**Hand-over after the visit: 300 mm wafer prealigner**

The customer builds wafer-handling front ends. He needs a prealigner that centres each wafer, finds its notch, shows the mark on its underside to a reader camera and turns it to a commanded angle. His robot has one hand and must set down a raw wafer and leave with an aligned one in a single visit, so two transfer levels are needed, at least 20 mm apart. We expect 300 units a year.

**Given by the tool**
- Wafer: 300 ±0.2 mm, 0.775 mm thick, 128 g, notch 1 mm deep.
- The robot enters from the left with a hand 4 mm thick and places within 1 mm of centre.
- Deck: three M6 bolts, two at the rear 137 mm apart, one in front midway, 201 mm from their line.
- Supply: 24 V DC, 3 A, on an M8 connector. No compressed air or vacuum. Serial line on a 9-pin D connector, interlocks on a 25-pin one.
- Reader camera: 70 x 55 x 116 mm, 0.65 kg.

**Targets**
- Touch the wafer only within 2 mm of its edge.
- Centre within 0.3 mm, angle within 0.2°.
- At most 12 s from wafer down to wafer ready; 60 wafers an hour, day and night.
- Everything, moving parts included, within 350 mm wide, 400 mm deep and 260 mm high.
- At most 7.5 kg, so that one fitter can place it.
- If the stop circuit cuts the supply, a held wafer stays held and does not sink.
- Clean-room air of ISO 14644-1 class 3 at the wafer; surfaces wiped with alcohol.
- Whatever touches the wafer can be changed on the tool.

**Cost:** 5,000 euros for parts and labour.

We are a precision machine shop. There is no budget for moulds or casting patterns, and the clean assembly room holds two fitters.

# The design

## What the wafer and the robot dictate

Edge contact and the lack of vacuum rule out a suction chuck. The wafer has to be carried by its rim, and the chuck has to turn without end.

The wafer's inertia is ½ x 0.128 x 0.15² = 0.0014 kg m². Reaching 360°/s in 0.1 s takes 0.0014 x 63 = 0.09 N m. Three rim contacts at 4.2 N with a friction of 0.2 carry 3 x 0.2 x 4.2 x 0.15 = 0.38 N m, so about 4 N of grip is enough.

The robot comes from the left, so the shelves stand at front and rear and leave the sides open.

## Getting a wafer past a shelf

Shelf ledges must reach under the rim, so no wafer can rise through a fixed shelf. Either the shelves move or the robot makes two visits.

| Question | Options | Choice and reason |
|---|---|---|
| Raising the wafer to the upper level | lift the shelves; lift the chuck | Chuck. Lifted shelves would still have to open round the rim, and would need two motions |
| Opening the shelves | a motor for each side; one cam | One cam round the spindle housing: one motor, equal strokes, lower cost |
| Centring | three moving pads; two fixed and one moving | Two fixed. A wafer 0.2 mm small shifts 0.1 / cos 60° = 0.2 mm, inside 0.3; three slides and their linkage cost more |
| Power for the moving pad | motor on the chuck with slip rings; rod through the spindle | Rod. Nothing electric turns and no brushes shed dust |
| Lift drive | under the spindle; beside it | Beside. Under the spindle's grip drive only 6 mm are free, so a 59 mm motor with brake there would add 53 mm to 236, against 260 |
| Lift screw | 2 mm sliding; 8 mm ball screw | Ball screw with brake. At 30 mm/s it turns at 225 rpm, not 900, and has no sliding nut to wear |

Wafers rest at 187.1 and 209.6 mm over the deck, 22.5 mm apart. The chuck's seat has three heights:

- 175.5 mm, down. The pads' tops are 7.7 mm under the lower wafer, room for the 4 mm hand.
- 198.5 mm, after 23 mm of lift. The chuck turns here, its pads 5.1 mm below the upper fingers.
- 213.5 mm, after 38 mm. The wafer is 2 mm above the upper fingers' tops, so they can close beneath it.

Each shelf has four fingers, 13.5° either side of front and rear, with tips at radius 147.3. Both levels of a side share one beam on miniature ball guides. The beams spread 6 mm, which puts the tips at radius 153.1, 3 mm clear of the rim. The cam's flats lie 21.5 mm from the axis and its rounds 27.5 mm. The rollers reach the rounds after 46° of the 50° turn, so the springs cannot drive the cam back from fully open.

## Gripping from below

A 20 N linear actuator under the spindle lifts a push rod, and a bell crank with equal 6 mm arms pushes the claw out by 3 mm. When the actuator retreats, a spring closes the claw. Its rate is about 0.37 N/mm, and with 13.2 mm of squeeze it gives 4.9 N. A light follower spring, which keeps the train in touch, takes part of that and leaves about 4.2 N. Without power the claw stays shut.

All seats fall 4° inward, so the wafer touches at its edge. The fingers' pocket has 0.3 mm of play and a 1.2 mm lead-in, which together catch even the largest wafer 1.4 mm off centre.

## Turning and lifting

The spindle runs in two 17 x 26 x 5 bearings, 66 mm apart. An 18:72 toothed belt gives 1.8° / 64 / 4 = 0.007° per microstep. An absolute encoder on the spindle itself, good to 0.05°, removes the belt from the error.

The moving mass is about 1.5 kg, or 15 N. At 0.4 A the lift motor gives 0.08 N m, so the lift stalls at 0.08 x 2π / 0.008 x 0.9 = 57 N. The 0.1 N m brake holds 0.1 x 2π / 0.008 = 79 N.

## Seeing the notch and the mark

A hollow C-shaped post reaches round the rim at the rear. A light beam crosses the wafer's plane near radius 149.7, so the rim covers part of it and the notch uncovers more. A notch that lies on a pad stays hidden until the wafer is set down and gripped elsewhere. Two sensors in the same head look for wafers on the shelves. The reader hangs beside the body and looks up at the underside.

## Pieces and how they are made

At 300 a year without moulds, parts come from bar, plate and sheet. Steel for the base and top plates, 440 cm³ together, would add 440 x 5.2 g = 2.3 kg and break the mass limit.

| Pieces | Material | Process | What it asks of the shape |
|---|---|---|---|
| Plates, carriage, yoke, beams, arms, spider, sensor post | 6061-T6, anodised | milled | open pockets, cutter radii |
| Quill, hub cap, round post | 6061-T6, anodised | turned | stepped round profiles |
| Spindle, cam ring, rods, sleeve | stainless 303 | turned; some then milled or ground | features reachable from outside |
| Sector gear; pinion | anodised 6061-T6; stainless 303 | hobbed | open ends for the hob |
| Body covers | stainless 304, 1.2 mm | laser-cut, bent | one thickness, bend radii |
| Board carrier; sensor lid | 5052-H32 | laser-cut; carrier bent | flat blanks |
| Pads, claw, rest fork, fingers | PEEK | milled | small blocks, one screw each |

Bought: motors, actuator, ball screw, guides, bearings, belts, encoder, sensors, fan, reader, sockets and fasteners. The circuit boards are made to our layout.

## Order of assembly

1. Build the lift drive on its bridge and screw it and the two guide shafts to the base.
2. Build the carriage with quill, spindle, spin drive and grip drive; lower it onto the shafts.
3. Add the socket panel, round post and controller.
4. Build the shelves on the yoke and top plate, and seat that plate on the shafts' ends.
5. Fit the square post, then the chuck; set the fingers on a gauge disc.
6. Slide in the rear column with the sensor post; add covers and reader; calibrate.

## Check against the brief

| Target | Verdict |
|---|---|
| Levels 20 mm apart | Met: 22.5 mm |
| One visit, one hand | Met: raw wafer below, finished one above |
| Hand 4 mm; placing within 1 mm | Met: 7.7 mm of room; 1.4 mm caught |
| Deck bolts, connectors | Met: M6 holes 137 and 201 mm apart; M8, 9-pin and 25-pin sockets |
| Reader camera | Fits its hanger; reading to be tested |
| Contact within 2 mm of the edge | Met: seats are 0.14 mm lower 2 mm in |
| Centre 0.3 mm, angle 0.2° | To be tested; wafer tolerance alone takes 0.2 mm, so pad position and run-out must first be summed against the other 0.1 |
| 12 s | To be tested: moves add up to about 7 s without ramps and mark reading, but 11 s if a hidden notch and the commanded angle each cost a new grip. That case needs faster moves or fewer grips |
| 60 an hour, day and night | Wear to be tested, once the life of guides, springs and moving leads is worked out for 525,600 wafers a year |
| 350 x 400 x 260 mm | Met: about 310 x 362 x 236 with chuck turning and beams spread |
| 7.5 kg | Estimated at 6 to 6.5 kg; to be weighed |
| 3 A | Estimated at 1.5 A; to be measured |
| Supply cut | Grip met by the spring. Brake holds 79 N against about 15; the drop before it closes is still to be calculated from its closing time |
| ISO class 3 | To be tested. Motors and belts sit under the top plate, and a fan draws air down past the quill; the beams' cam and ball guides run above it, so particles must be counted there too |
| Alcohol wiping | Met by anodised aluminium, stainless and PEEK; the reader's paint is to be tested |
| Contact parts changed on the tool | Met: one screw each |
| 5,000 euros | Not costed; parts and fitters' hours must be priced before release. One cam motor, two fixed pads and no special tooling serve it |

Trade-offs I accept, with one exception:

- Both levels open together, so neither can store a wafer while another passes. The upper one must be emptied first.
- If the commanded angle puts a pad in line with a finger, the wafer must be set down below and gripped again, about 2 s more.
- A fixed arm bends at an estimated 14 N at its pad, well under the lift's 57 N. Only the control's angle interlock protects it. This one I can't accept yet: the arm must be deepened at its outer screw until it bears a stalled lift.
- The guide blocks take at most 1.3 mm of screw thread, so the beam screws, which engage 1.1 mm, need threadlocker and a tightening torque that has yet to be set by calculation.

design.py (build123d, millimetres) builds the pieces and their assembly, and ends with product, the parts list, where each made piece names the folder of its shop programs. Its other words: bodies: what moves as one, the first standing still; joins: how the copies of a body hold; joints: a tree, each at 0 in the pose drawn; stops: copies that meet at the end of a range; loops: pins that close a linkage; couples: gears, screws, belts and cables; followers: pushed along until they touch; springs: their two ends; order: each copy with the way it comes from, and how far; show: about six seconds of the product at work; stands: false if it is held, hung or bolted down; mounted: what a wall, door or bench holds; along: threaded on before the wire is fixed; yearly: how many are made in a year; spec: the ratings, loads, sizes and flows of such a product; drives: what moves each axis; tools: tool points with their payload; unit: two parts of one bought reducer or screw; harnesses: wires and cables with their ends, holds and runs, cut to length. Part 1 of 5:

FILE: design.py
"""Edge-grip prealigner for 300 mm wafers, with a two-tier buffer, a notch sensor and a mark reader.

The origin lies on the spindle's axis at the floor; +y points to the notch sensor.
Hole patterns are (x, y) about the spindle unless said otherwise; names that end in _Z are heights over the floor.
"""

import math

from build123d import *


# ---- Wafer and travels
WAFER_R = 150  # SEMI M1 wafer, 300 x 0.775
SEAT_Z = 175.5
RAMP = math.tan(math.radians(4))
LIFT, SCAN_LIFT = 38, 23
JAW_TRAVEL, JAW_OVERTRAVEL = 3, 0.7
SPREAD, CAM_TURN = 6, 50

# ---- Body
BODY, BODY_X, BODY_R = 187, 4.5, 10
BASE_Z, RIM_Z = 7, 5
TOP_Z, TOP_T, TOP_REBATE, TOP_CHAMFER = 140, 6, 2, 1
CEILING_Z = TOP_Z - TOP_T
ROOM_H = CEILING_Z - BASE_Z
COVER_T, COVER_INSET = 1.2, 0.3
SKIN = BODY / 2 - COVER_INSET
WALL = SKIN - COVER_T
COVER_H = CEILING_Z + TOP_REBATE - RIM_Z - 0.1
COVER_SEAT, COVER_SEAT_R, SEAM_GAP = WALL - 0.2, 8.5, 0.3  # the plates' rebates locate the covers
FOOT_Y, FOOT_HOLE_Y = 107.5, 100.5
BASE_HALF = [  # about the body's middle
    (17, -FOOT_Y, 3), (23, -BODY / 2, 6), (BODY / 2, -BODY / 2, BODY_R), (BODY / 2, 85.5, BODY_R), (86, FOOT_Y, 4), (61, FOOT_Y, 4), (55, BODY / 2, 6),
]
MOUNT_HOLES = [*[(BODY_X + s * 68.5, FOOT_HOLE_Y) for s in (-1, 1)], (BODY_X, -FOOT_HOLE_Y)]  # ISO 273, for M6
JACK_HOLES = [(BODY_X + s * x, y) for x, y in ((80.5, FOOT_HOLE_Y), (11.5, -FOOT_HOLE_Y)) for s in (-1, 1)]  # M6, for the levelling screws
JACK_L = 6
READER_SEAT = [(47.5, 88.5), (77, 88.5), (77, 63.5)]
SPARE_SEAT = [(-x, y) for x, y in READER_SEAT]
COLUMN_X, COLUMN_W, COLUMN_T, COLUMN_PITCH = 7.5, 49, 9, 36.5
COLUMN_Y = WALL - COLUMN_T
COLUMN_TOP = [(COLUMN_X + s * COLUMN_PITCH / 2, 89) for s in (-1, 1)]
COLUMN_FOOT = [(COLUMN_X + s * COLUMN_PITCH / 2, WALL - COLUMN_T / 2) for s in (-1, 1)]
PANEL_X, PANEL_W, PANEL_T, PANEL_WEB = 50.5, 39, 10, 4
PANEL_ENDS = [(PANEL_X + s * 14.7, -86.5) for s in (-1, 1)]
D_SOCKETS = {9: (102, 25), 25: (53, 47)}  # IEC 60807 D-subminiature: height, screw spacing
D_CUTOUT_W, D_CUTOUT_END, SOCKET_WINDOW_W, SOCKET_WINDOW_ZS = 11, 2.6, 15, (24.5, 119)
PANEL_ROOM_W, PANEL_ROOM_ZS = 24, (25, 117.5)  # for the wires
POWER_Z, POWER_THREAD, POWER_RECESS, POWER_SUNK = 125, 8, 12, 6
SQUARE_POST, SQUARE_POST_W = (-76.5, 18), 12
ROUND_POST, ROUND_POST_D = (76, -68.3), 8
WASHER_SEAT = (9.4, 2.5)  # diameter, depth
REAR_SEAM_X, CABLE_WAY_Z, CABLE_WAY_D = 5, 97.5, 10
FRONT_COVER_SCREWS = [(PANEL_X + s * 9.5, z) for s in (-1, 1) for z in (17, 130.5)]  # (x, z)
REAR_COVER_SCREWS = [(REAR_SEAM_X + s * 7, 20) for s in (-1, 1)]  # (x, z)
VENT, VENT_PITCH = (-60, 24), 4.4  # (y, z)
VENT_D, VENT_ROWS = 3, range(-3, 4)
EARTH = (75, 27)  # (y, z)

# ---- Board carrier, board and fan
CARRIER_X, CARRIER_T, CARRIER_HALF, CARRIER_FLANGE = 81, 1.5, 82, 15
CARRIER_TAB_Y, CARRIER_TAB_DROP, CARRIER_FOOT_Y, BEND_RELIEF = -46, 6, -42, (2, 4)  # the relief's width and height
CARRIER_TOP = (90.5, -64.3)
CARRIER_FOOT = [(CARRIER_TOP[0], y) for y in (-25, 55)]
BOARD_W, BOARD_H, BOARD_T, BOARD_Y, BOARD_Z, STANDOFF = 120, 104, 1.6, 20, 73, 6
BOARD_R, BOARD_HOLE_D = 2, 3.2
BOARD_X = CARRIER_X + CARRIER_T - STANDOFF
BOARD_HOLES = [(-55, -47), (-55, 47), (0, -47), (55, -47), (55, 0), (55, 47)]  # from its middle: forward, up
BOARD_PLUGS = {"J1": (47, 31), "J2": (47, 16), "J3": (47, -1), "J4": (47, -30), "J5": (55, -22), "J6": (-3, -39), "J7": (-55, 25), "J8": (-38, 19), "J9": (42.5, -15.5)}
COIL_AMPS = {"SPIN": 0.5, "GRIP": 0.3, "LIFT": 0.4, "SPREAD": 0.6}
COILS = {axis: [f"{axis}_{end}" for end in ("A1", "A2", "B1", "B2")] for axis in COIL_AMPS}
BOARD_PINS = {
    "J1": ["SUPPLY", "GND"],
    "J2": ["TXD", "RXD", "GND"],
    "J3": ["PERMIT", "PAUSE", "IN_COMMON", "READY", "ALARM", "OUT_COMMON"],
    "J4": [*COILS["GRIP"], *COILS["SPIN"], "+5V", "GND", "CLAW"],
    "J5": ["+24V_AUX", "FAN"],
    "J6": [*COILS["SPREAD"], *COILS["LIFT"], "+24V_AUX", "BRAKE", "+5V", "GND", "CAM_HOME"],
    "J7": ["+5V", "GND", "LIFT_LOW", "+5V", "GND", "LIFT_HIGH", "+5V", "GND", "LIFT_SCAN", "+5V", "GND", "LIGHT", "EDGE", "UPPER_TIER", "LOWER_TIER"],
    "J8": ["+5V", "GND", "REAR_BEAM", "+5V", "GND", "FRONT_BEAM"],
    "J9": ["+5V", "GND", "ENC_SELECT", "ENC_CLOCK", "ENC_DATA", "GND"],  # the last pin takes the screen
}
FAN, FAN_W, FAN_T, FAN_PITCH, FAN_WAY = (-62, VENT[1]), 30, 10, 24, 25  # (y, z)
DUCT_W, DUCT_T, DUCT_BORE, DUCT_R, DUCT_SINK = 33, 3.5, 26, 3, 6.72
DUCT_X = CARRIER_X + CARRIER_T + FAN_T
FAN_SCREWS = [(FAN[0] + s * FAN_PITCH / 2, FAN[1] + s * FAN_PITCH / 2) for s in (-1, 1)]

# ---- Lift
SHAFTS, SHAFT_D = [(25.7, 57.3), (-37.7, -54.2)], 10
SHAFT_SEAT, SHAFT_TOP_SEAT, SHAFT_SCREW_SUNK = 2.5, 1.5, 2.4  # seated in both plates, the shafts also locate the top plate
SHAFT_L = SHAFT_SEAT + ROOM_H + SHAFT_TOP_SEAT
BUSHING_TURNS, BUSHING_L, BUSHING_PITCH, BUMPER_D, BUMPER_BORE = (0, 90), 55, 29, 16, 9.7
BUSHING_D, BUSHING_PILOT = 19, 6
BALL_SCREW, BALL_SCREW_L, LEAD = (-5, 55), 88, 8
NUT_D, NUT_L, NUT_FLANGE, NUT_FLATS, NUT_FLANGE_T, NUT_PITCH = 18, 14, 30, 20, 4, 24
BELT_PITCH, SMALL_TEETH, LARGE_TEETH, BELT_W, BELT_T = 3, 18, 72, 6, 1.2
BELT_CORD, BELT_TOOTH = 0.38, (1.74, 1.15)  # ISO 13050, 3M: the cord's height over the wheel; a tooth's width and height
SMALL_R, LARGE_R = (n * BELT_PITCH / (2 * math.pi) - BELT_CORD for n in (SMALL_TEETH, LARGE_TEETH))
GROOVE_DEPTH, GROOVE_R, GROOVE_FLARE, GROOVE_TIP_R = 1.25, 0.93, 8, 0.3  # ISO 13050, 3M: the floor's radius, each flank's angle, the tips' radius
LIFT_CENTRES, LIFT_PULLEY_Z = 54, 10  # the belt slides down off the screw's plain pulley, and out under both
LIFT_MOTOR = (BALL_SCREW[0] - LIFT_CENTRES, BALL_SCREW[1])
NEMA17, NEMA11 = 31, 23  # screw spacing on the motors' faces
MOTOR_THREAD = {3: 4.5, 2.5: 3.5}  # depth of their tapped holes
SPIN_CASE, LIFT_CASE, SPREAD_CASE, BRAKE = (42, 31), (42, 31), (28, 32), (40, 28)  # width, length
DECK_Z, DECK_T, BOSS_Z, BOSS_D = 29.5, 5.5, 43, 22
LIFT_TENSION, SPIN_TENSION = 2, 3  # the motors' travel in their slots
SCREW_BEARING, SCREW_FLANGE, FLANGE_RECESS = (6, 13, 5), (15, 1.1), 15.4  # F686
SCREW_SPACER = (8, 6.05, BOSS_Z - DECK_Z - 2 * SCREW_BEARING[2])  # the locknut clamps the inner rings on it: outside, bore, length
BRIDGE_ENDS, BRIDGE_LEG, BRIDGE_HALF = (-81, 20), 7, 22  # x from the ball screw
BRIDGE_FOOT = [(BALL_SCREW[0] + x, BALL_SCREW[1] + y) for x in (BRIDGE_ENDS[0] + BRIDGE_LEG / 2, BRIDGE_ENDS[1] - BRIDGE_LEG / 2) for y in (-16, 16)]
CARRIAGE_Z, CARRIAGE_T, NUT_WAY, BELT_WAY = 77, 8, NUT_D + 0.2, 30
CARRIAGE_TOP_Z = CARRIAGE_Z + CARRIAGE_T
FIN_X, FIN_T, CARRIAGE_BACK_Y = -9, 2, 70  # the fin runs in the lift's sensors
LIFT_SENSOR_ZS = (CARRIAGE_Z + 1, CARRIAGE_TOP_Z + LIFT - 1, CARRIAGE_Z + SCAN_LIFT + 1)  # low, high, scan: dark at lift 0 to 1, 37 to 38 and 16 to 24
CARRIAGE_EDGE = [(-18, CARRIAGE_BACK_Y, 4), (-30, 14, 10), (-30, -22, 8), (-51, -36, 6), (-51, -84, 6), (27, -84, 4), (27, -38, 10), (56, -12, 4), (56, 12, 6), (46, 36, 10), (46, CARRIAGE_BACK_Y, 6)]

# ---- Spindle and its drive
NECK_D, QUILL_TOP_Z, QUILL_SPIGOT, QUILL_BOLT_R = 34, 151.5, 32, 21
QUILL_BORE, QUILL_FLANGE, QUILL_FLANGE_T, QUILL_SUNK = 23, 50, 4.5, 4.3
LABYRINTH_R, LABYRINTH_GAP, RING_SHOULDER_R, SPINDLE_RELIEF = 14, 0.5, 9.75, 0.2
SPINDLE_D, SPINDLE_Z, UPPER_BEARING_Z, HUB_BORE = 17, 55, 143, 14
SPINDLE_BORE, SPINDLE_THREAD_L, SPINDLE_SPIGOT, SKIRT_Z = 7, 7, 1.5, QUILL_TOP_Z + LABYRINTH_GAP
SPINDLE_FLAT, SPINDLE_FLAT_ZS = 0.5, (7, 11)
SPINDLE_BEARING = (SPINDLE_D, 26, 5)  # 6803
SLEEVE_Z, SLEEVE_BORE = CARRIAGE_Z + SPINDLE_BEARING[2], SPINDLE_D + 0.1
WAVE_WASHER, WAVES, WAVE_GAP, WAVE_SQUEEZE = (25.6, 21, 0.3), 3, 1.5, 0.3  # outside, bore, thickness; it preloads both bearings with 30 N
PULLEY_Z, PULLEY_HUB_R, PULLEY_HUB_H, PULLEY_TEETH_Z = 61, 14.5, 6, (7, 14)
ENCODER_RING, ENCODER_BOLT_R, ENCODER_GAP = (64, 40, 2), 23.5, 0.5  # outside, bore, thickness
ENCODER_Z = PULLEY_Z + PULLEY_TEETH_Z[0] - ENCODER_RING[2]
READ_HEAD_W, READ_HEAD_L, READ_HEAD_FOOT, READ_HEAD_SCREWS = 16, 8, 16, [(12.5, -5), (12.5, 5)]  # from its inner face
SPIN_CENTRES, SPIN_MOTOR_Z, MOUNT_T, MOUNT_W, MOUNT_LEG, MOUNT_LEG_Y = 62.15, 57, 4, 49, 5.5, 13
SPIN_MOTOR = (0, -SPIN_CENTRES)
MOUNT_SCREWS = [(x, y - SPIN_CENTRES) for x in (-21.7, 21.7) for y in (-16, 8)]

# ---- Grip drive
GRIP_LEG_X, GRIP_STEP_X, GRIP_WALL, GRIP_W, GRIP_FOOT_Z, GRIP_FOOT_T = 49, 27, 6, 20, 30, 4
GRIP_TOE_X, GRIP_STEP_Z = -22, 55
GRIP_BRACKET_SCREWS = [(GRIP_LEG_X + GRIP_WALL / 2, y) for y in (-6, 1)]
ACTUATOR_SCREWS, ACTUATOR_HOLE = [(-17.5, 0), (17.5, 0)], 11.1
THRUST_Z, THRUST_W, THRUST_H, THRUST_RELIEF = 42.5, 16, 8.5, (5.5, 3.5)
THRUST_TAIL, THRUST_ARM_W = 13, 5
GRIP_MAGNET_X, GRIP_MAGNET = 14.8, (3, 3)  # NdFeB N35, 4.7 from its sensor's nose: 14 mT with the claw shut, 8 on a wafer, -14 open
GUIDE_PIN, GUIDE_PIN_X, GUIDE_SLOT_W, GUIDE_SLOT_X = (3, 20), -10, 3.1, -9.5
FOLLOWER_SPRING = {"wire": 0.6, "outer": 12.7, "active_coils": 4, "free_length": 14.5}
FOLLOWER_Z, FOLLOWER_SEAT = GRIP_FOOT_Z + GRIP_FOOT_T, (13, 1.5)  # diameter, depth
FOLLOWER_L = THRUST_Z - FOLLOWER_Z
SMALL_BEARING = (3, 7, 3)  # 683
PUSH_BUSH, JAW_BUSH, NOSE_BUSH, ROD_PLAY = (8, 4, 6), (4.5, 3, 5), (5.5, 4, 4), 0.1  # bushes: outside, bore, length; pressed in, they leave the rods 0.055
CRANK_W, CRANK_PIN, CRANK_BORE, CRANK_ROOM, CRANK_ROOM_L, JAW_WAY = 3.8, (2, 16), 2.05, 3.7, 16, 4
CRANK_PIN_WAY, CRANK_PIN_SEAT = (3, 10), 2.02  # a thread at each end: size, depth; the pin slides in its reamed seat
CRANK_SEAT_X, CRANK_PLUG_L = 6, 6
JAW_Z, CRANK_ARM, CRANK_LEAN, CRANK_TIP_R = 160.5, 6, 15, 1.5
CRANK_HUB_R, CRANK_WEB, CRANK_FILLET = 2.5, 1.8, 1.1
CRANK_Y = CRANK_ARM * math.cos(math.radians(CRANK_LEAN))
CRANK_Z = JAW_Z - CRANK_Y
CRANK_DROP = CRANK_ARM * math.sin(math.radians(CRANK_LEAN))
JAW_ROD_Y = CRANK_Y - CRANK_DROP + CRANK_TIP_R
JAW_TAIL_D, JAW_ROD_D = JAW_BUSH[1] - ROD_PLAY, NOSE_BUSH[1] - ROD_PLAY  # thin at the crank, stout where the claw's moment bends it
COLLAR_Y, COLLAR_L, JAW_SPRING_L = 79, 6, 22
JAW_SPRING = {"wire": 0.55, "outer": 5.4, "active_coils": 19, "free_length": 34.5}
SPRING_WALL_Y = COLLAR_Y + COLLAR_L + JAW_SPRING_L

# ---- Chuck
SPIDER_Z, SPIDER_TOP_Z, CHANNEL_Z = 164, 172.5, 168
ARM_ANGLES = (210, 330)
LONG_LOBE, SHORT_LOBE = 68.5, 52.7
LONG_LOBE_W, LONG_LOBE_STRAIGHT, SHORT_LOBE_W, SPIDER_WAISTS, SPIDER_CHAMFER = 14, 54, 8.6, (21.3, 19.3), 1.9
CAP_D, CAP_Z, CAP_T, CAP_BOLT_R, CAP_SINK = 32.4, 170.5, 2.5, 12.3, 6
PAD_THREAD, CLAW_THREAD, HOUSING_THREAD, CARRIER_THREAD = (2, 4.7), (1.6, 3.9), (1.6, 4), (3, 6.3)  # size, depth
PAD_LIP, PAD_WALL_H, PAD_CHAMFER = 2.5, 0.7, 1.5
CLAW_WALL_H = 2  # the claw is open while a wafer is laid, so its wall can stand well over the rim
PAD_LEAD_IN = (1.5, 3.2)
PAD_TOP_Z = SEAT_Z + PAD_WALL_H + PAD_LEAD_IN[1]
PAD_BOSS, PAD_SOCKET = (4, 1.4), (4.04, 1.6)  # diameter, height
PAD_BELLY = (2.7, 2, 0.5)  # under the wafer's seat: at the heel, the lead-in and the tip
HUB_SCREWS, HUB_THREAD = [(11, 0), (-11, 0), (0, -11)], (3, 6)
ARM_W, ARM_ROOT, ARM_SCREW_RS, ARM_KEEL, ARM_TAPER = 6, 21.5, (25.5, 43.5), 2, 1.3
ARM_NECK, GRIP_ARM_NECK = SHORT_LOBE, LONG_LOBE + 1  # a fixed arm's keel butts on the lobe's end, which sets its pad's radius
ARM_BLADE_W, ARM_CHAMFER, ARM_END_GAP, ARM_KEEL_END, GRIP_ARM_CHAMFER = 5.5, 1, 1.3, 136.5, 0.8
PAD_W, PAD_ROOT, PAD_SCREW_R, PAD_HEEL, PAD_Z, TONGUE_Z = 4.8, 138.5, 141.7, 145, 170, 167
GRIP_ARM_W, GRIP_ARM_ROOT, GRIP_ARM_Z, GRIP_ARM_RAMP = 10, 25, 169, (136, 140)
GRIP_ARM_SCREWS = [(0, 35), (0, 55)]
CLAW_SLOT_W, CLAW_SLOT_YS, CLAW_RECESS_Y, GRIP_TONGUE_Z = 5.2, (121, 143.9), 130, 167.3
HOUSING_Y, HOUSING_END_Y, HOUSING_Z, HOUSING_SCREW_Y = 18.5, 114, 157, 111.5
HOUSING_W, HOUSING_STEP_Y, HOUSING_CHAMFER, HOUSING_NOSE_YS = GRIP_ARM_W, GRIP_ARM_NECK + 0.5, 0.5, (115, 118)
JAW_COVER_T, JAW_COVER_GAP, JAW_COVER_INSET, JAW_COVER_STEP_Y, JAW_COVER_STEP_R = 0.5, 0.5, 2.5, 73, 2
JAW_COVER_SCREWS = [(y, JAW_Z) for y in (26, 40)]  # (y, z)
HOUSING_SCREWS, HOUSING_SUNK = [(-3.3, 30.5), (3.3, 30.5)], 2
ROD_SLOT_YS, ROD_SLOT_W, NOSE_WAY = (35.5, 74), 4.6, 4.2
JAW_STUD_L, JAW_THREAD_L, COLLAR_TOP = 5.5, 4.6, 6
STUD_RELIEF = (3.1, 1)  # in the carrier, for the thread's run-out: diameter, depth
COLLAR_ROOM_W, COLLAR_PLAY, COLLAR_BOTTOM, CARRIER_ROOM_W = 7, 0.1, 3, 8
CLAW_CARRIER_Y = HOUSING_END_Y + 0.5
JAW_ROD_L, JAW_TAIL_L = CLAW_CARRIER_Y + JAW_STUD_L - JAW_ROD_Y, ROD_SLOT_YS[0] - JAW_ROD_Y
CLAW_SCREW_Y, CLAW_TONGUE_Z, FORK_SCREW_Y, FORK_Y, FORK_FLOOR, FORK_W, FORK_GAP = 136, 167.6, 146, 144, 3.3, 9, 5.4
CLAW_ROOT, CLAW_FOOT_END, CLAW_HEEL_YS, CLAW_HEEL_H, CLAW_WALL = 133.3, 139, (138.1, 139.6), 1, WAFER_R - JAW_OVERTRAVEL
CLAW_Z = 169.3
GRIP_ARM_TIP = FORK_SCREW_Y + 2.4
CLAW_CARRIER_SIDE = [  # (y, z)
    (CLAW_CARRIER_Y, JAW_Z - 2.5), (122, JAW_Z - 2.5), (132, CLAW_TONGUE_Z), (CLAW_HEEL_YS[0], CLAW_TONGUE_Z),
    (CLAW_HEEL_YS[0], CLAW_Z), (126, CLAW_Z), (124, GRIP_ARM_Z - 0.5), (CLAW_CARRIER_Y, GRIP_ARM_Z - 0.5),
]
FORK_SIDE = [  # (y, z)
    (FORK_Y, GRIP_ARM_Z), (WAFER_R, GRIP_ARM_Z), (WAFER_R + PAD_LIP, SEAT_Z - 3), (WAFER_R + PAD_LIP, SEAT_Z + 1.5),
    (WAFER_R + 1.7, SEAT_Z + 1.5), (WAFER_R + 1, SEAT_Z + RAMP), (WAFER_R - 3, SEAT_Z - 3 * RAMP), (FORK_Y, SEAT_Z - 2),
]

# ---- Buffer
YOKE_R, YOKE_TIP, YOKE_GAP, YOKE_TOP_Z, YOKE_SPIGOT, YOKE_BOLT_R = 42, 70.5, 1, 146, 56, 32.5
YOKE_HOLE, YOKE_HOLE_D, YOKE_NOSE_DROP = (-11, -50), 3.5, 1.5
YOKE_NOSE_W, YOKE_FOOT_D, YOKE_SPIGOT_H, YOKE_BORE = 4.5, 78, 4.5, 48
YOKE_CHAMFER, CAM_COVER_CHAMFER = 1.5, 2
CAM_ROOM_D, CAM_ROOM_ROOF, CAM_NOSE_R, CAM_FLAT = 62, 1.4, 8, 0.5
CAM_COVER_R, CAM_COVER_BOLT_R, BEAM_TOP_Z = 40.5, 35.5, 154
BEAM_W, BEAM_ROOT, BEAM_STEP, BEAM_Z, BEAM_KEEL_Z = 10, 30.5, 72, 146.5, 142.5
BEAM_WINDOW_Y, BLOCK_SUNK, SPRING_SCREW_SUNK, GREASE_YS, GREASE_D = 133.3, 2.1, 2.3, (35, 51.5, 68), 1.5
BEAM_WINDOW, BEAM_DIP, BEAM_HEEL_H, BEAM_HEEL_R, BEAM_GAP = (16.5, 6), 0.7, 4.5, 3.5, 0.5
BLOCK_YS, BLOCK_PITCH, GUIDE_H = (43.2, 59.7), 5.5, 4
RAIL_Y, RAIL_L, RAIL_SCREW_YS, RAIL_SCREW_SUNK = 35, 40, (40, 50, 60, 70), 1.8
ROLLER_Y, ROLLER_Z, ROLLER_D = 25, 146.3, SMALL_BEARING[1]
SPRING_PIN_Y, SPRING_PIN_Z, SPRING_SCREW_Y, BEAM_SPRING_Z = 77.5, 141.8, 100, 146.2
PIN_GROOVE, POST_GROOVE, SPRING_POST_THREAD_L = (1, 1.3), (3.2, 2), 3.9  # for the springs' hooks: width, root diameter
BEAM_SPRING_YS = (SPRING_PIN_Y + 1, SPRING_SCREW_Y - POST_GROOVE[1] / 2)
BEAM_SPRING, BEAM_SPRING_L = {"wire": 0.35, "outer": 3, "active_coils": 30, "free_length": 16}, BEAM_SPRING_YS[1] - BEAM_SPRING_YS[0]
BEAM_ROOF, SPRING_WAY_ROOF, TONGUE_T = YOKE_TOP_Z + GUIDE_H - BEAM_Z, 1.8, 2.3
BEAM_CHANNELS = {"spring": (5, SPRING_SCREW_Y + 4, SPRING_WAY_ROOF), "rail": (5, RAIL_Y + RAIL_L + 2, BEAM_ROOF), "blocks": (8.3, 70, BEAM_ROOF)}  # width, end, roof
BEAM_MAGNET, BEAM_SENSOR = (1.5, 3), (3.75, 79.5)
BEAM_MAGNETS = [(BEAM_SENSOR[0], BEAM_SENSOR[1] - travel) for travel in (0, SPREAD)]  # over the sensor: a north pole when shut, a south pole when spread
CAM_BEARING, CAM_BORE, CAM_W = (40, 50, 6), NECK_D + 1.5, 3  # 6708
CAM_BEARING_Z, SECTOR_Z, GEAR_W, SECTOR_HUB_R = 137.5, 128.5, 5, 26
RETAINER_D, RETAINER_T, RETAINER_BOLT_R, RETAINER_SINK, RETAINER_SCALLOP = 65, 2, 29.5, 4.5, 6.6
RETAINER_Z, RETAINER_ROOM_D, RETAINER_NIP = CAM_BEARING_Z + CAM_BEARING[2], RETAINER_D + 0.4, 0.15  # the outer ring stands so much over the room's floor
PINION_HUB, MOTOR_SHAFT_D = (13, 6), 5  # diameter, length
MODULE, SECTOR_TEETH, PINION_TEETH, BACKLASH = 1, 108, 18, 0.06
SECTOR_GAPS, SECTOR_WING, SECTOR_SLEEVE_D = range(-3, 18), (50, -32, 0), 43  # the vane's wing: radius, from, to
SPREAD_ANGLE, SPREAD_CENTRES, SPREAD_MOTOR_Z = 190, MODULE * (SECTOR_TEETH + PINION_TEETH) / 2, 117
SPREAD_BRACKET_T, SPREAD_BRACKET_W, SPREAD_LEG_X, SPREAD_LEG_W, MOTOR_PILOT = 3, 30, 22.3, 23, 22.2
SPREAD_BRACKET_SCREWS = [(81.8, -7.9), (81.8, 7.9)]  # along and across SPREAD_ANGLE
VANE_L, VANE_W, VANE_T, VANE_HOLES = 27.5, 6, 1, (3, 8)
SPREAD_VANE_ANGLE, SPREAD_VANE_R, SECTOR_SET_ANGLES = 166, 38.5, (135, 225)
RISER_Y, RISER_T, RISER_TOE, RISER_Z = 160.5, 4, 7.5, 156
RISER_KNEE, RISER_INSTEP = (14, 8), (6.5, 5)  # height, radius
RISER_SCREWS = [(x, RISER_Y + y) for x in (-2.6, 2.6) for y in (-4.8, 0.5)]
BEAM_KEEL_Y, BEAM_CREST_Y = 92, 143
BEAM_END_H, BEAM_CHAMFER, RISER_SEAT_T, RISER_THREAD = 6, 1.2, 3, (2, 5.7)
TIER_ZS, BAR_H = (189, 211.5), 6.5  # tops of the crossbars
BAR_SCREW_X, BAR_OVERHANG, BAR_BEND_R, BAR_END_R, BAR_CHAMFER, NOTCH_PLAY = 3, 5, 30, 0.8, 0.5, 0.06
FINGER_ANGLE, FINGER_SCREW_R, FINGER_TIP_R, FINGER_W, FINGER_H, FINGER_HEAD = 13.5, 164, 147.3, 4, 4, 6.5
FINGER_HEAD_L, FINGER_NECK_Y = 6, -6.5
POCKET_R, LEDGE_DROP, LEAD_IN = WAFER_R + 0.3, 1.9, 1.2  # wafer pocket 300, set on a gauge disc within the play of the fingers' and risers' screws

# ---- Notch sensor
POST_X, POST_W, POST_ROOT_Z, LID_T, POST_CHAMFER = -5, 17.5, 135.8, 2, 0.8
POST_Z, POST_TOP_Z, POST_BACK_Y, THROAT_Y, HEAD_Y, HEAD_Z, HEAD_FACET = 105, 236, 190, 174.5, 121.5, 218.5, 14
POST_SCREWS = [(4, 113), (4, 127)]  # (x, z)
POST_DOWELS, POST_DOWEL, DOWEL_SLIP, DOWEL_DEPTH = [(9.5, 109), (-1.5, 130.5)], (3, 8), 3.05, 4.5  # (x, z); they set the light beam on the rim
LID_SCREWS = [(100, 120), (168, 129), (186, 210), (125, 224)]  # (y, z)
SLIT, BEAM_LEAN, BEAM_X = (136.5, 140.5), 12.5, 8.5  # the light beam: (y, z) at the slit, lean from upright, x
SLIT_W, SLIT_FLOOR_X = 2.5, 0  # as wide as the cutter that reaches its floor
LIGHT_SLIT_W, LIGHT_SLIT_ENDS, POST_WAY_Y, POST_WAY_D = 4, (76, 86), 112, 6
POST_FLOOR_T, POST_GROMMET_BORE, BOX_WAY_W = 4, 4, 8.5
POST_THREAD, LID_SINK = (2, 5), 4.5
RECEIVER_FLOOR_X, LIGHT_FLOOR_X, OPTIC_FACE_X = -2, 2, 12
RECEIVER_SCREWS = [(2, -18.5), (-6, -18.5)]  # across and along the light beam
RECEIVER_ACROSS, RECEIVER_ALONG, RECEIVER_FOOT, RECEIVER_FACET = (-10, 6), (-23, -6), 5, 5
CAN, CAN_FLANGE, CAN_LENS = (4.7, 4), (5.4, 0.3), (3.9, 1.2)  # JEDEC TO-18 with a lens: diameter, height
LEAD_D, LEAD_PITCH, LEAD_BEND, LEAD_L = 0.45, 2.54, 1.8, 4
CAN_SEAT, OPTIC_H, APERTURE = (4.8, 5.5), 6.5, 2.5  # in both holders
LIGHT_ALONG, LIGHT_L, LIGHT_SUNK = 85, 19, 4
LIGHT_SCREWS = [(s * 6, LIGHT_ALONG + OPTIC_H / 2) for s in (-1, 1)]
TIER_SENSOR_YS, TIER_SENSOR_Z = (132.5, 140.7), 219  # their faces look down on the lower and the upper tier
TIER_CASE, TIER_EAR_H, TIER_PLAY = (10, 8, 8), 5, 0.2
TIER_WINDOW_YS = [y + s * (TIER_CASE[1] + TIER_PLAY) / 2 for y, s in zip(TIER_SENSOR_YS, (-1, 1))]
TIER_SCREW_H = TIER_CASE[2] + TIER_EAR_H / 2
TIER_SCREWS = [(y, TIER_SENSOR_Z + TIER_SCREW_H) for y in TIER_SENSOR_YS]  # (y, z)
POST_WIRE_Y, POST_WIRE_W = 179.5, 5.5  # the cable way in the post's back
BOX_X, BOX_W, BOX_DEPTH, BOX_Z, BOX_WALL, BOX_GAP, BOX_LUG_H = -11.5, 33.5, 24.8, 69, 2, 0.5, 11.5
BOX_CHAMFER, BOX_LUG_GAP, BOX_ROOM_R = 0.6, 0.2, 4.2
BOX_SCREWS = [(x, 112) for x in (-8.3, 18.3)]  # (x, z)
AMPLIFIER, AMPLIFIER_W, AMPLIFIER_H, AMPLIFIER_HOLE_D = (4.75, 82), 26, 18, 2.2  # (x, z)
AMPLIFIER_SPACER = (3.5, AMPLIFIER_HOLE_D, 5)  # outside, bore, length
AMPLIFIER_Y = WALL + AMPLIFIER_SPACER[2]
AMPLIFIER_HOLES = [(s * 8, -5.5) for s in (-1, 1)]  # from its middle: left, up
AMPLIFIER_SCREWS = [(AMPLIFIER[0] - left, AMPLIFIER[1] + up) for left, up in AMPLIFIER_HOLES]
AMPLIFIER_PINS = {"J1": BOARD_PINS["J7"][9:], "J2": ["LED_A", "LED_K", "GND", "DIODE_K", "GND", "+5V", "UPPER_TIER", "GND", "+5V", "LOWER_TIER"]}

# ---- Reader; (u, v) are across and along the radius through its window
READER_ANGLE, READER_V, READER_W, READER_D, READER_H, READER_TOP_Z = 60, 162.8, 70, 55, 116, 142.5
READER_R, READER_COVER_T = 3, 3
READER_SOCKET, READER_SOCKET_SIZE = (-15, 45), (12, 9, 8)  # IEC 61076-2-101, M12, on the outer side: (u, z); outside, bore, length
WINDOW_V, WINDOW, WINDOW_SUNK = 148.2, (39.6, 21.3), 10
FACE_HOLES, FACE_SUNK = [(s * 24.5, WINDOW_V) for s in (-1, 1)], 2.5
FACE_SCREWS, FACE_MIDDLE = [(-29.8, 156.3), (29.8, 156.3)], (0, 169)
BRACKET_T, BRACKET_CHAMFER, BRACKET_SINK, HANGER_T = 6, 0.3, 8, 6
BRACKET_EDGE = [(29.7, 94.3, 6.3), (97.3, 94.3, 6), (127.5, 146, 6), (158.8, 112.8, 9), (83, 39.2, 5)]
HANGER_W, HANGER_H, HANGER_FLANGE_YS = 50, 68, (-16, 17)
HANGER_FLANGE = [(24, HANGER_FLANGE_YS[0], 3), (32, 12, 3), (28, HANGER_FLANGE_YS[1], 3)]  # its free corners
BRACKET_SLOTS, BRACKET_SLOT_L = {READER_SEAT[0]: 0, READER_SEAT[2]: 90}, 2  # two countersinks are slots that point at the third
HANGER_SCREWS = [(60.4, 172.8), (54.8, 153.1)]
SPARE_HANGER_HOLES = [(46.5, 177.4), (46.5, 161.5), (46.5, 143.5), (70, 170.5), (65.8, 155.8), (61.7, 141.4)]
READER_SCREWS = [(v, z) for v in (150, 175) for z in (80, 120)]  # (v, z)

# ---- Wiring
TIE_MOUNT, TIE_FLOOR = (13, 9.5, 5.5), 2.5  # across and along the cable, height
FLOOR_TIES = [(40, 23), (-35, 23)]
POST_TIE_ZS, PANEL_TIE, COLUMN_TIE, GRIP_TIE = (48, 108), (66.3, 103), (25, CABLE_WAY_Z), (30, 39)  # (x, z)
CARRIER_TIE, MOUNT_TIE = (-48, 82), (-70, 63)  # (y, z); the carriage's loop stands between them
TIE_THREAD, BOND, RING_T = (3, 6.5), (34.7, 107), 0.8  # the earth wire's screw on the socket panel: (x, z)
GROMMET, GROMMET_HOLE, GROMMET_BORE = (-57, 52), 10, 7.5  # (y, z)
CLIPS = {"front": (20, -55, 65), "middle": (54, 30, 80), "rear": (38, BEAM_SENSOR[1], 0)}  # under the top plate: x, y, the lead's heading
CLIP_BORE, CLIP_D, CLIP_W, CLIP_TAB, CLIP_SCREW_Y = 1.7, 3, 5, 1.2, 4.2
MOTOR_SOCKET_H, MOTOR_SOCKET_Z, ACTUATOR_SOCKET = 5, 4.5, (0, -17, -10)
# The sockets' mouths: width, height, depth
PLUGS = {"JST PH 4": (10, 4.7, 4.6), "JST ZH 4": (7.7, 3.6, 3.1)}
D_SOCKET_BACK, POWER_BACK, POWER_PIN_R, SOLDER_CUP_L = 5, 8, 1.7, 2.5

# ---- Fits, sensors, and metric screws by size
PRESS, RING_PRESS = 0.04, 0.005  # interference on the diameter: polymer bushes; bearing rings, and m6 on pins
PIN_PRESS = 0.01  # holes for 3 mm pins are reamed so much under size; 2 mm pins are so much over
SLIP = 0.02  # play on each side of spigots and of the arms' roots
RING_SLIP, GLUE_GAP = 0.02, 0.1  # play on the diameter: a bearing ring that slides; a glued magnet
HALL_FLANGE, HALL_NOSE, HALL_POCKET = (16, 6, 3), (5, 4.5), (5.1, 4.7)
HALL_SCREWS, HALL_THREAD = [(-5.5, 0), (5.5, 0)], (2, 3.7)
SENSOR_SCREWS, SENSOR_EAR, SENSOR_REACH = [(-4, 6), (4, 6)], 2.5, 6.5  # a vane ends so far over the sensor's seat
PITCH = {1.6: 0.35, 2: 0.4, 2.5: 0.45, 3: 0.5, 4: 0.7, 6: 1}
CLEAR = {1.6: 1.8, 2: 2.4, 2.5: 2.9, 3: 3.4, 4: 4.5, 6: 6.6}
HEAD = {1.6: 3, 2: 3.8, 2.5: 4.5, 3: 5.5, 4: 7}
RECESS = {1.6: 3.3, 2: 4.2, 2.5: 4.8, 3: 6.3, 4: 8}
SUNK = {3: 3.2, 4: 4.2}
FLUSH = {1.6: 1.6, 2: 2, 2.5: 2.5, 3: 3}  # counterbores as deep as the head is high
CLINCH_HOLE = {3: 4.2, 4: 5.4}
WASHER = {2: (6, 2.2, 0.4), 3: (7, 3.2, 0.5), 4: (9, 4.3, 0.8)}  # outside, bore, thickness; M3 and M4 to ISO 7089
FOOT_THREAD, HEAD_THREAD, SENSOR_THREAD = (4, 9), (3, 7.5), (2, 4.5)  # size, depth
KEY = {1.6: 1.5, 2: 1.5, 2.5: 2, 3: 2.5, 4: 3}

UP, DOWN, RIGHT, LEFT, BACK, FRONT = (0, 0, 1), (0, 0, -1), (1, 0, 0), (-1, 0, 0), (0, 1, 0), (0, -1, 0)
STANDING = (Align.CENTER, Align.CENTER, Align.MIN)
CUT = Mode.SUBTRACT


# ======== Patterns and features


def swung(points, angle):
    c, s = math.cos(math.radians(angle)), math.sin(math.radians(angle))
    return [(x * c - y * s, x * s + y * c, *rest) for x, y, *rest in points]


def polar(r, angle):
    return swung([(r, 0)], angle)[0]


def circle_of(r, count, start=0):
    return [polar(r, start + k * 360 / count) for k in range(count)]


def grid(wide, long, centre=(0, 0)):
    return [(centre[0] + a * wide / 2, centre[1] + b * long / 2) for a in (-1, 1) for b in (-1, 1)]


def span(size):
    return -size / 2, size / 2


def about(points, origin):
    return [(a - origin[0], b - origin[1], *rest) for a, b, *rest in points]


def both_sides(half):
    """An outline from its right half."""
    return half + [(-x, *rest) for x, *rest in reversed(half)]


def at_z(points, z):
    return [(x, y, z) for x, y in points]


def at_y(points, y):
    return [(x, y, z) for x, z in points]


def at_x(points, x):
    return [(x, y, z) for y, z in points]


def facing(points, way):
    """Places whose z points along way."""
    return [Plane(p, z_dir=way).location for p in points]


def outline(plane, corners):
    """A closed sketch through corners (a, b) or (a, b, radius)."""
    with BuildSketch(plane) as sketch:
        Polygon(*[c[:2] for c in corners], align=None)
        for a, b, *radius in corners:
            if radius:
                fillet(sketch.vertices().sort_by_distance((a, b, 0))[0], radius[0])
    return sketch.sketch


def slab(plane, corners, start, end, mode=Mode.ADD):
    extrude(outline(plane.offset(start), corners), end - start, dir=plane.z_dir, mode=mode)


def block(xs, ys, zs, r=0, mode=Mode.ADD):
    """A box between limits; r rounds its upright edges."""
    slab(Plane.XY, oblong(xs, ys, r), *zs, mode)


def oblong(across, along, r=0):
    return [(across[i], along[k], r)[: 3 if r else 2] for i, k in ((0, 0), (1, 0), (1, 1), (0, 1))]


def turned(profile, mode=Mode.ADD):
    """A profile of (r, z) revolved about z."""
    revolve(outline(Plane.XZ, profile), Axis.Z, mode=mode)


def disc(d, start, end, at=(0, 0), mode=Mode.ADD):
    with Locations((*at, start)):
        Cylinder(d / 2, end - start, align=STANDING, mode=mode)


def slots(points, length, width, start, end, angle=0):
    with BuildSketch(Plane.XY.offset(start)) as sketch:
        with Locations(*points):
            SlotOverall(length, width, rotation=angle)
    extrude(sketch.sketch, end - start, mode=CUT)


def drill(points, way, d, depth):
    with Locations(*facing(points, way)):
        Cylinder(d / 2, depth, align=STANDING, mode=CUT)


def tap(points, way, m, depth):
    """A blind thread; the tap drill runs two pitches further."""
    drill(points, way, m, depth)
    drill(points, way, m - PITCH[m], depth + 2 * PITCH[m])


def counterbore(points, way, m, sunk, depth):
    drill(points, way, RECESS[m], sunk)
    drill(points, way, CLEAR[m], depth)


def countersink(points, way, m, mouth, depth):
    with Locations(*facing(points, way)):
        Cone(mouth / 2, m / 2, (mouth - m) / 2, align=STANDING, mode=CUT)
    drill(points, way, CLEAR[m], depth)


def hexagon(across, start, end, mode=Mode.ADD):
    slab(Plane.XY, circle_of(across / math.sqrt(3), 6), start, end, mode)


def top_rim(part):
    return part.faces().sort_by(Axis.Z)[-1].outer_wire().edges()


def sensor_holes(place, z=0, pattern=SENSOR_SCREWS):
    """Where a sensor at that place is screwed on."""
    return [tuple((place * Pos(x, y, z)).position) for x, y in pattern]


def socket_mouth(plug, at, out, row):
    with Locations(Plane(at, x_dir=row, z_dir=-Vector(out))):
        Box(*PLUGS[plug], align=STANDING, mode=CUT)


def tooth_gaps(teeth, numbers, z):
    """Involute gaps, 20 degrees; tooth 0 is centred on +x and gap k follows tooth k."""
    pitch_r = MODULE * teeth / 2
    base_r, root_r, out_r = pitch_r * math.cos(math.radians(20)), pitch_r - 1.25 * MODULE, pitch_r + 1.05 * MODULE

    def involute(r):
        slope = math.acos(min(1, base_r / r))
        return math.tan(slope) - slope

    def flank(r, side):
        return polar(r, side * math.degrees((math.pi * MODULE / 2 + BACKLASH) / (2 * pitch_r) + involute(r) - involute(pitch_r)))

    foot_r = max(root_r, base_r)
    with BuildSketch(mode=Mode.PRIVATE) as gap:
        with BuildLine():
            for side in (-1, 1):
                ThreePointArc(flank(foot_r, side), flank(pitch_r + 0.1 * MODULE, side), flank(out_r, side))
                if foot_r > root_r:
                    Line(flank(root_r, side), flank(foot_r, side))
            Line(flank(root_r, -1), flank(root_r, 1))
            Polyline(flank(out_r, -1), (out_r + MODULE, 0), flank(out_r, 1))
        make_face()
    with BuildSketch(Plane.XY.offset(z)) as gaps:
        with Locations(*[Rot(0, 0, (k + 0.5) * 360 / teeth) for k in numbers]):
            add(gap.sketch)
    return gaps.sketch


def belt_grooves(r, teeth, start, end):
    """Grooves for a 3 mm pitch round-tooth belt (ISO 13050, 3M): a round floor, flared flanks and rounded tips."""
    foot = Vector(polar(GROOVE_R, 90 + GROOVE_FLARE))
    mouth = foot + polar(GROOVE_DEPTH, GROOVE_FLARE)
    with BuildSketch(mode=Mode.PRIVATE) as groove:
        with BuildLine():
            Polyline(foot, mouth, (mouth.X, -mouth.Y), (foot.X, -foot.Y))
            ThreePointArc((foot.X, -foot.Y), (-GROOVE_R, 0), foot)
        make_face()
    with BuildSketch(mode=Mode.PRIVATE) as wheel:
        Circle(r)
        with PolarLocations(r - GROOVE_DEPTH + GROOVE_R, teeth):
            add(groove.sketch, mode=CUT)
        fillet([v for v in wheel.vertices() if math.hypot(v.X, v.Y) > r - 0.01], GROOVE_TIP_R)
    with BuildSketch(Plane.XY.offset(start)) as grooves:
        Circle(r + GROOVE_DEPTH)
        add(wheel.sketch, mode=CUT)
    extrude(grooves.sketch, end - start, dir=UP, mode=CUT)


# ======== Places that several pieces share

LIFT_SENSORS = [Plane((FIN_X, COLUMN_Y, z), x_dir=LEFT, z_dir=FRONT).location for z in LIFT_SENSOR_ZS]
SPREAD_SENSOR = Plane((SQUARE_POST[0] + SQUARE_POST_W / 2, SQUARE_POST[1] - 2.3, SECTOR_Z - 1.5), x_dir=DOWN, z_dir=RIGHT).location
SENSORS = [*LIFT_SENSORS, SPREAD_SENSOR]
READ_HEAD = Pos(GRIP_STEP_X, 0, GRIP_STEP_Z)
GRIP_SENSOR = Plane((GRIP_STEP_X, 0, THRUST_Z + (GRIP_MAGNET[1] + JAW_TRAVEL) / 2), x_dir=FRONT, z_dir=LEFT).location
BEAM_SENSORS = [swung([BEAM_SENSOR], angle)[0] for angle in (0, 180)]
BEAM_SENSOR_SCREWS = [(x + a, y + b) for x, y in BEAM_SENSORS for a, b in HALL_SCREWS]
HALL_SENSORS = [*[Pos(*at, CEILING_Z - HALL_FLANGE[2]) for at in BEAM_SENSORS], GRIP_SENSOR]
CLIP_PLACES = [Pos(x, y, CEILING_Z) * Rot(0, 0, heading) * Rot(180, 0, 0) for x, y, heading in CLIPS.values()]
CLIP_SCREWS = [about([polar(CLIP_SCREW_Y, heading - 90)], (-x, -y))[0] for x, y, heading in CLIPS.values()]
ENCODER_SCREWS = circle_of(ENCODER_BOLT_R, 3, 60)
BASE_SCREWS = [*COLUMN_FOOT, *PANEL_ENDS, ROUND_POST, SQUARE_POST]
TOP_SCREWS = [*COLUMN_TOP, *PANEL_ENDS, ROUND_POST, *SHAFTS]
SPREAD_SCREWS = swung(SPREAD_BRACKET_SCREWS, SPREAD_ANGLE)
WASHER_SCREWS = [SQUARE_POST, CARRIER_TOP]
BUSHING_SCREWS = [(x + a, y + b) for (x, y), turn in zip(SHAFTS, BUSHING_TURNS) for a, b in circle_of(BUSHING_PITCH / 2, 2, turn)]
NUT_SCREWS = grid(*polar(NUT_PITCH, 60), BALL_SCREW)
LIFT_MOTOR_SCREWS = grid(NEMA17, NEMA17, LIFT_MOTOR)
QUILL_SCREWS = circle_of(QUILL_BOLT_R, 4, 45)
YOKE_SCREWS = circle_of(YOKE_BOLT_R, 4, 45)
RETAINER_SCREWS = circle_of(RETAINER_BOLT_R, 4)
CAM_COVER_SCREWS = circle_of(CAM_COVER_BOLT_R, 3)

CAP_SCREWS = circle_of(CAP_BOLT_R, 3, 90)
BLOCK_SCREWS = [(0, y + s * BLOCK_PITCH / 2) for y in BLOCK_YS for s in (-1, 1)]
BOARD_SCREWS = [(BOARD_Y - forward, BOARD_Z + up) for forward, up in BOARD_HOLES]  # (y, z)
SOCKET_SCREWS = [(PANEL_X, z + s * pitch / 2) for z, pitch in D_SOCKETS.values() for s in (-1, 1)]  # (x, z)
TIES = {  # name: seat, the way it faces, the way the cable runs
    "floor 1": ((*FLOOR_TIES[0], BASE_Z), UP, LEFT),
    "floor 2": ((*FLOOR_TIES[1], BASE_Z), UP, LEFT),
    "post 1": ((SQUARE_POST[0] + SQUARE_POST_W / 2, SQUARE_POST[1], POST_TIE_ZS[0]), RIGHT, UP),
    "post 2": ((SQUARE_POST[0] + SQUARE_POST_W / 2, SQUARE_POST[1], POST_TIE_ZS[1]), RIGHT, UP),
    "column": (at_y([COLUMN_TIE], COLUMN_Y)[0], FRONT, LEFT),
    "panel": (at_y([PANEL_TIE], PANEL_T - WALL)[0], BACK, DOWN),
    "carrier": ((CARRIER_X, *CARRIER_TIE), LEFT, UP),
    "motor mount": ((MOUNT_W / 2, *MOUNT_TIE), RIGHT, DOWN),
    "grip bracket": (at_y([GRIP_TIE], -GRIP_W / 2)[0], FRONT, UP),
}
TIE_PLACES = [Plane(seat, x_dir=Vector(along).cross(Vector(way)), z_dir=way).location for seat, way, along in TIES.values()]
POST_OUTLINE = [  # (y, z)
    (WALL, POST_Z), (130, POST_Z, 15), (POST_BACK_Y, 134.5, 15), (POST_BACK_Y, POST_TOP_Z - HEAD_FACET, 5), (POST_BACK_Y - HEAD_FACET, POST_TOP_Z, 5),
    (HEAD_Y, POST_TOP_Z, 9), (HEAD_Y, HEAD_Z, 1), (THROAT_Y, HEAD_Z, 4), (THROAT_Y, 146.5, 4), (107, POST_ROOT_Z, 20), (WALL, POST_ROOT_Z),
]
RECEIVER_ROOM = [(106, POST_Z + POST_FLOOR_T, 3), (129, POST_Z + POST_FLOOR_T, 3), (160, 124.5, 3), (160, 141, 3), (106, 132.5, 3)]
LIGHT_ROOM = [  # with the cable way that leads up to it
    (155, 131), (POST_WIRE_Y + POST_WIRE_W / 2, 139.5, 6), (POST_WIRE_Y + POST_WIRE_W / 2, 224, 6), (173, 234, 4), (TIER_WINDOW_YS[0], 234, 3), (TIER_WINDOW_YS[0], 221),
    (173, 221, 4), (POST_WIRE_Y - POST_WIRE_W / 2, 217, 4), (POST_WIRE_Y - POST_WIRE_W / 2, 144, 3), (155, 137),
]


# ======== Frame and covers


def square_of_body(half, zs, r, mode=Mode.ADD):
    block((BODY_X - half, BODY_X + half), (-half, half), zs, r, mode)


def make_base_plate():
    with BuildPart() as plate:
        slab(Plane.XY, about(both_sides(BASE_HALF), (-BODY_X, 0)), 0, RIM_Z)
        square_of_body(COVER_SEAT, (RIM_Z, BASE_Z), COVER_SEAT_R)
        drill(at_z(MOUNT_HOLES, 0), UP, CLEAR[6], RIM_Z)
        drill(at_z(JACK_HOLES, 0), UP, 6, RIM_Z)
        counterbore(at_z(BASE_SCREWS + BRIDGE_FOOT, 0), UP, 4, SUNK[4], BASE_Z)
        counterbore(at_z(SHAFTS, 0), UP, 4, SHAFT_SCREW_SUNK, BASE_Z)
        drill(at_z(SHAFTS, BASE_Z), DOWN, SHAFT_D, SHAFT_SEAT)
        drill(at_z(CARRIER_FOOT + FLOOR_TIES, 0), UP, 3, BASE_Z)
    return plate.part


def make_top_plate():
    with BuildPart() as plate:
        square_of_body(BODY / 2, (TOP_REBATE, TOP_T), BODY_R)
        chamfer(top_rim(plate), TOP_CHAMFER)
        square_of_body(COVER_SEAT, (0, TOP_REBATE), COVER_SEAT_R)
        disc(YOKE_SPIGOT, 0, TOP_T, mode=CUT)
        drill(at_z(YOKE_SCREWS, 0), UP, 3, TOP_T)
        drill(at_z(READER_SEAT + SPARE_SEAT, 0), UP, 4, TOP_T)
        counterbore(at_z(TOP_SCREWS + SPREAD_SCREWS, TOP_T), DOWN, 3, SUNK[3], TOP_T)
        drill(at_z(WASHER_SCREWS, TOP_T), DOWN, *WASHER_SEAT)  # seats for washers
        drill(at_z(WASHER_SCREWS, 0), UP, CLEAR[4], TOP_T)
        drill(at_z(SHAFTS, 0), UP, SHAFT_D, SHAFT_TOP_SEAT)
        drill(at_z(BEAM_SENSORS, 0), UP, *HALL_POCKET)  # the beams' sensors read through the skin
        tap(at_z(BEAM_SENSOR_SCREWS + CLIP_SCREWS, 0), UP, *HALL_THREAD)
    return plate.part


def make_rear_column():
    """Stands between the plates and carries the sensor post and the lift's sensors"""
    own = Pos(-COLUMN_X, -COLUMN_Y, -BASE_Z)
    face = (COLUMN_X, BASE_Z)
    with BuildPart() as column:
        block((-COLUMN_W / 2, COLUMN_W / 2), (0, COLUMN_T), (0, ROOM_H))
        tap(at_z(about(COLUMN_FOOT, (COLUMN_X, COLUMN_Y)), 0), UP, *FOOT_THREAD)
        tap(at_z(about(COLUMN_TOP, (COLUMN_X, COLUMN_Y)), ROOM_H), DOWN, *HEAD_THREAD)
        counterbore(at_y(about(POST_SCREWS, face), 0), BACK, 4, SUNK[4], COLUMN_T)
        drill(at_y(about([*BOX_SCREWS, *REAR_COVER_SCREWS, COLUMN_TIE], face), 0), BACK, 3, COLUMN_T)
        drill(at_y(about(POST_DOWELS, face), 0), BACK, POST_DOWEL[0] - PIN_PRESS, COLUMN_T)
        tap(at_y(about(AMPLIFIER_SCREWS, face), COLUMN_T), FRONT, *SENSOR_THREAD)
        drill(at_y(about([(REAR_SEAM_X, CABLE_WAY_Z)], face), 0), BACK, CABLE_WAY_D, COLUMN_T)  # way for the sensor's cable
        for place in LIFT_SENSORS:
            tap(sensor_holes(own * place), BACK, *SENSOR_THREAD)
    return column.part


def make_socket_panel():
    face = (PANEL_X, BASE_Z)
    with BuildPart() as panel:
        block((-PANEL_W / 2, PANEL_W / 2), (0, PANEL_T), (0, ROOM_H))
        slab(Plane.XZ, about(oblong(span(PANEL_ROOM_W), PANEL_ROOM_ZS, 4), (0, BASE_Z)), -PANEL_T, -PANEL_WEB, CUT)
        for z, pitch in D_SOCKETS.values():
            slab(Plane.XZ, about(oblong(span(D_CUTOUT_W), span(pitch - 2 * D_CUTOUT_END), 2), (0, BASE_Z - z)), -PANEL_T, 0, CUT)
        drill(at_y(about(SOCKET_SCREWS + FRONT_COVER_SCREWS, face), 0), BACK, 3, PANEL_T)
        drill([(0, 0, POWER_Z - BASE_Z)], BACK, POWER_THREAD, PANEL_T)  # M8 x 1 for the power socket
        drill([(0, 0, POWER_Z - BASE_Z)], BACK, POWER_RECESS, POWER_SUNK)
        tap(at_y(about([PANEL_TIE, BOND], face), PANEL_T), FRONT, *TIE_THREAD)
        tap(at_z(about(PANEL_ENDS, (PANEL_X, -WALL)), 0), UP, *FOOT_THREAD)
        tap(at_z(about(PANEL_ENDS, (PANEL_X, -WALL)), ROOM_H), DOWN, *HEAD_THREAD)
    return panel.part


def make_square_post():
    """Also carries the sensor for the buffer's cam"""
    with BuildPart() as post:
        Box(SQUARE_POST_W, SQUARE_POST_W, ROOM_H, align=STANDING)
        tap([(0, 0, 0)], UP, *FOOT_THREAD)
        tap([(0, 0, ROOM_H)], DOWN, *FOOT_THREAD)
        tap([(SQUARE_POST_W / 2, 0, z - BASE_Z) for z in POST_TIE_ZS], LEFT, *TIE_THREAD)
        tap(sensor_holes(Pos(-SQUARE_POST[0], -SQUARE_POST[1], -BASE_Z) * SPREAD_SENSOR), LEFT, *SENSOR_THREAD)
    return post.part


def make_round_post():
    with BuildPart() as post:
        disc(ROUND_POST_D, 0, ROOM_H)
        chamfer(post.edges().filter_by(GeomType.CIRCLE), 0.3)
        tap([(0, 0, 0)], UP, *FOOT_THREAD)
        tap([(0, 0, ROOM_H)], DOWN, *HEAD_THREAD)
    return post.part
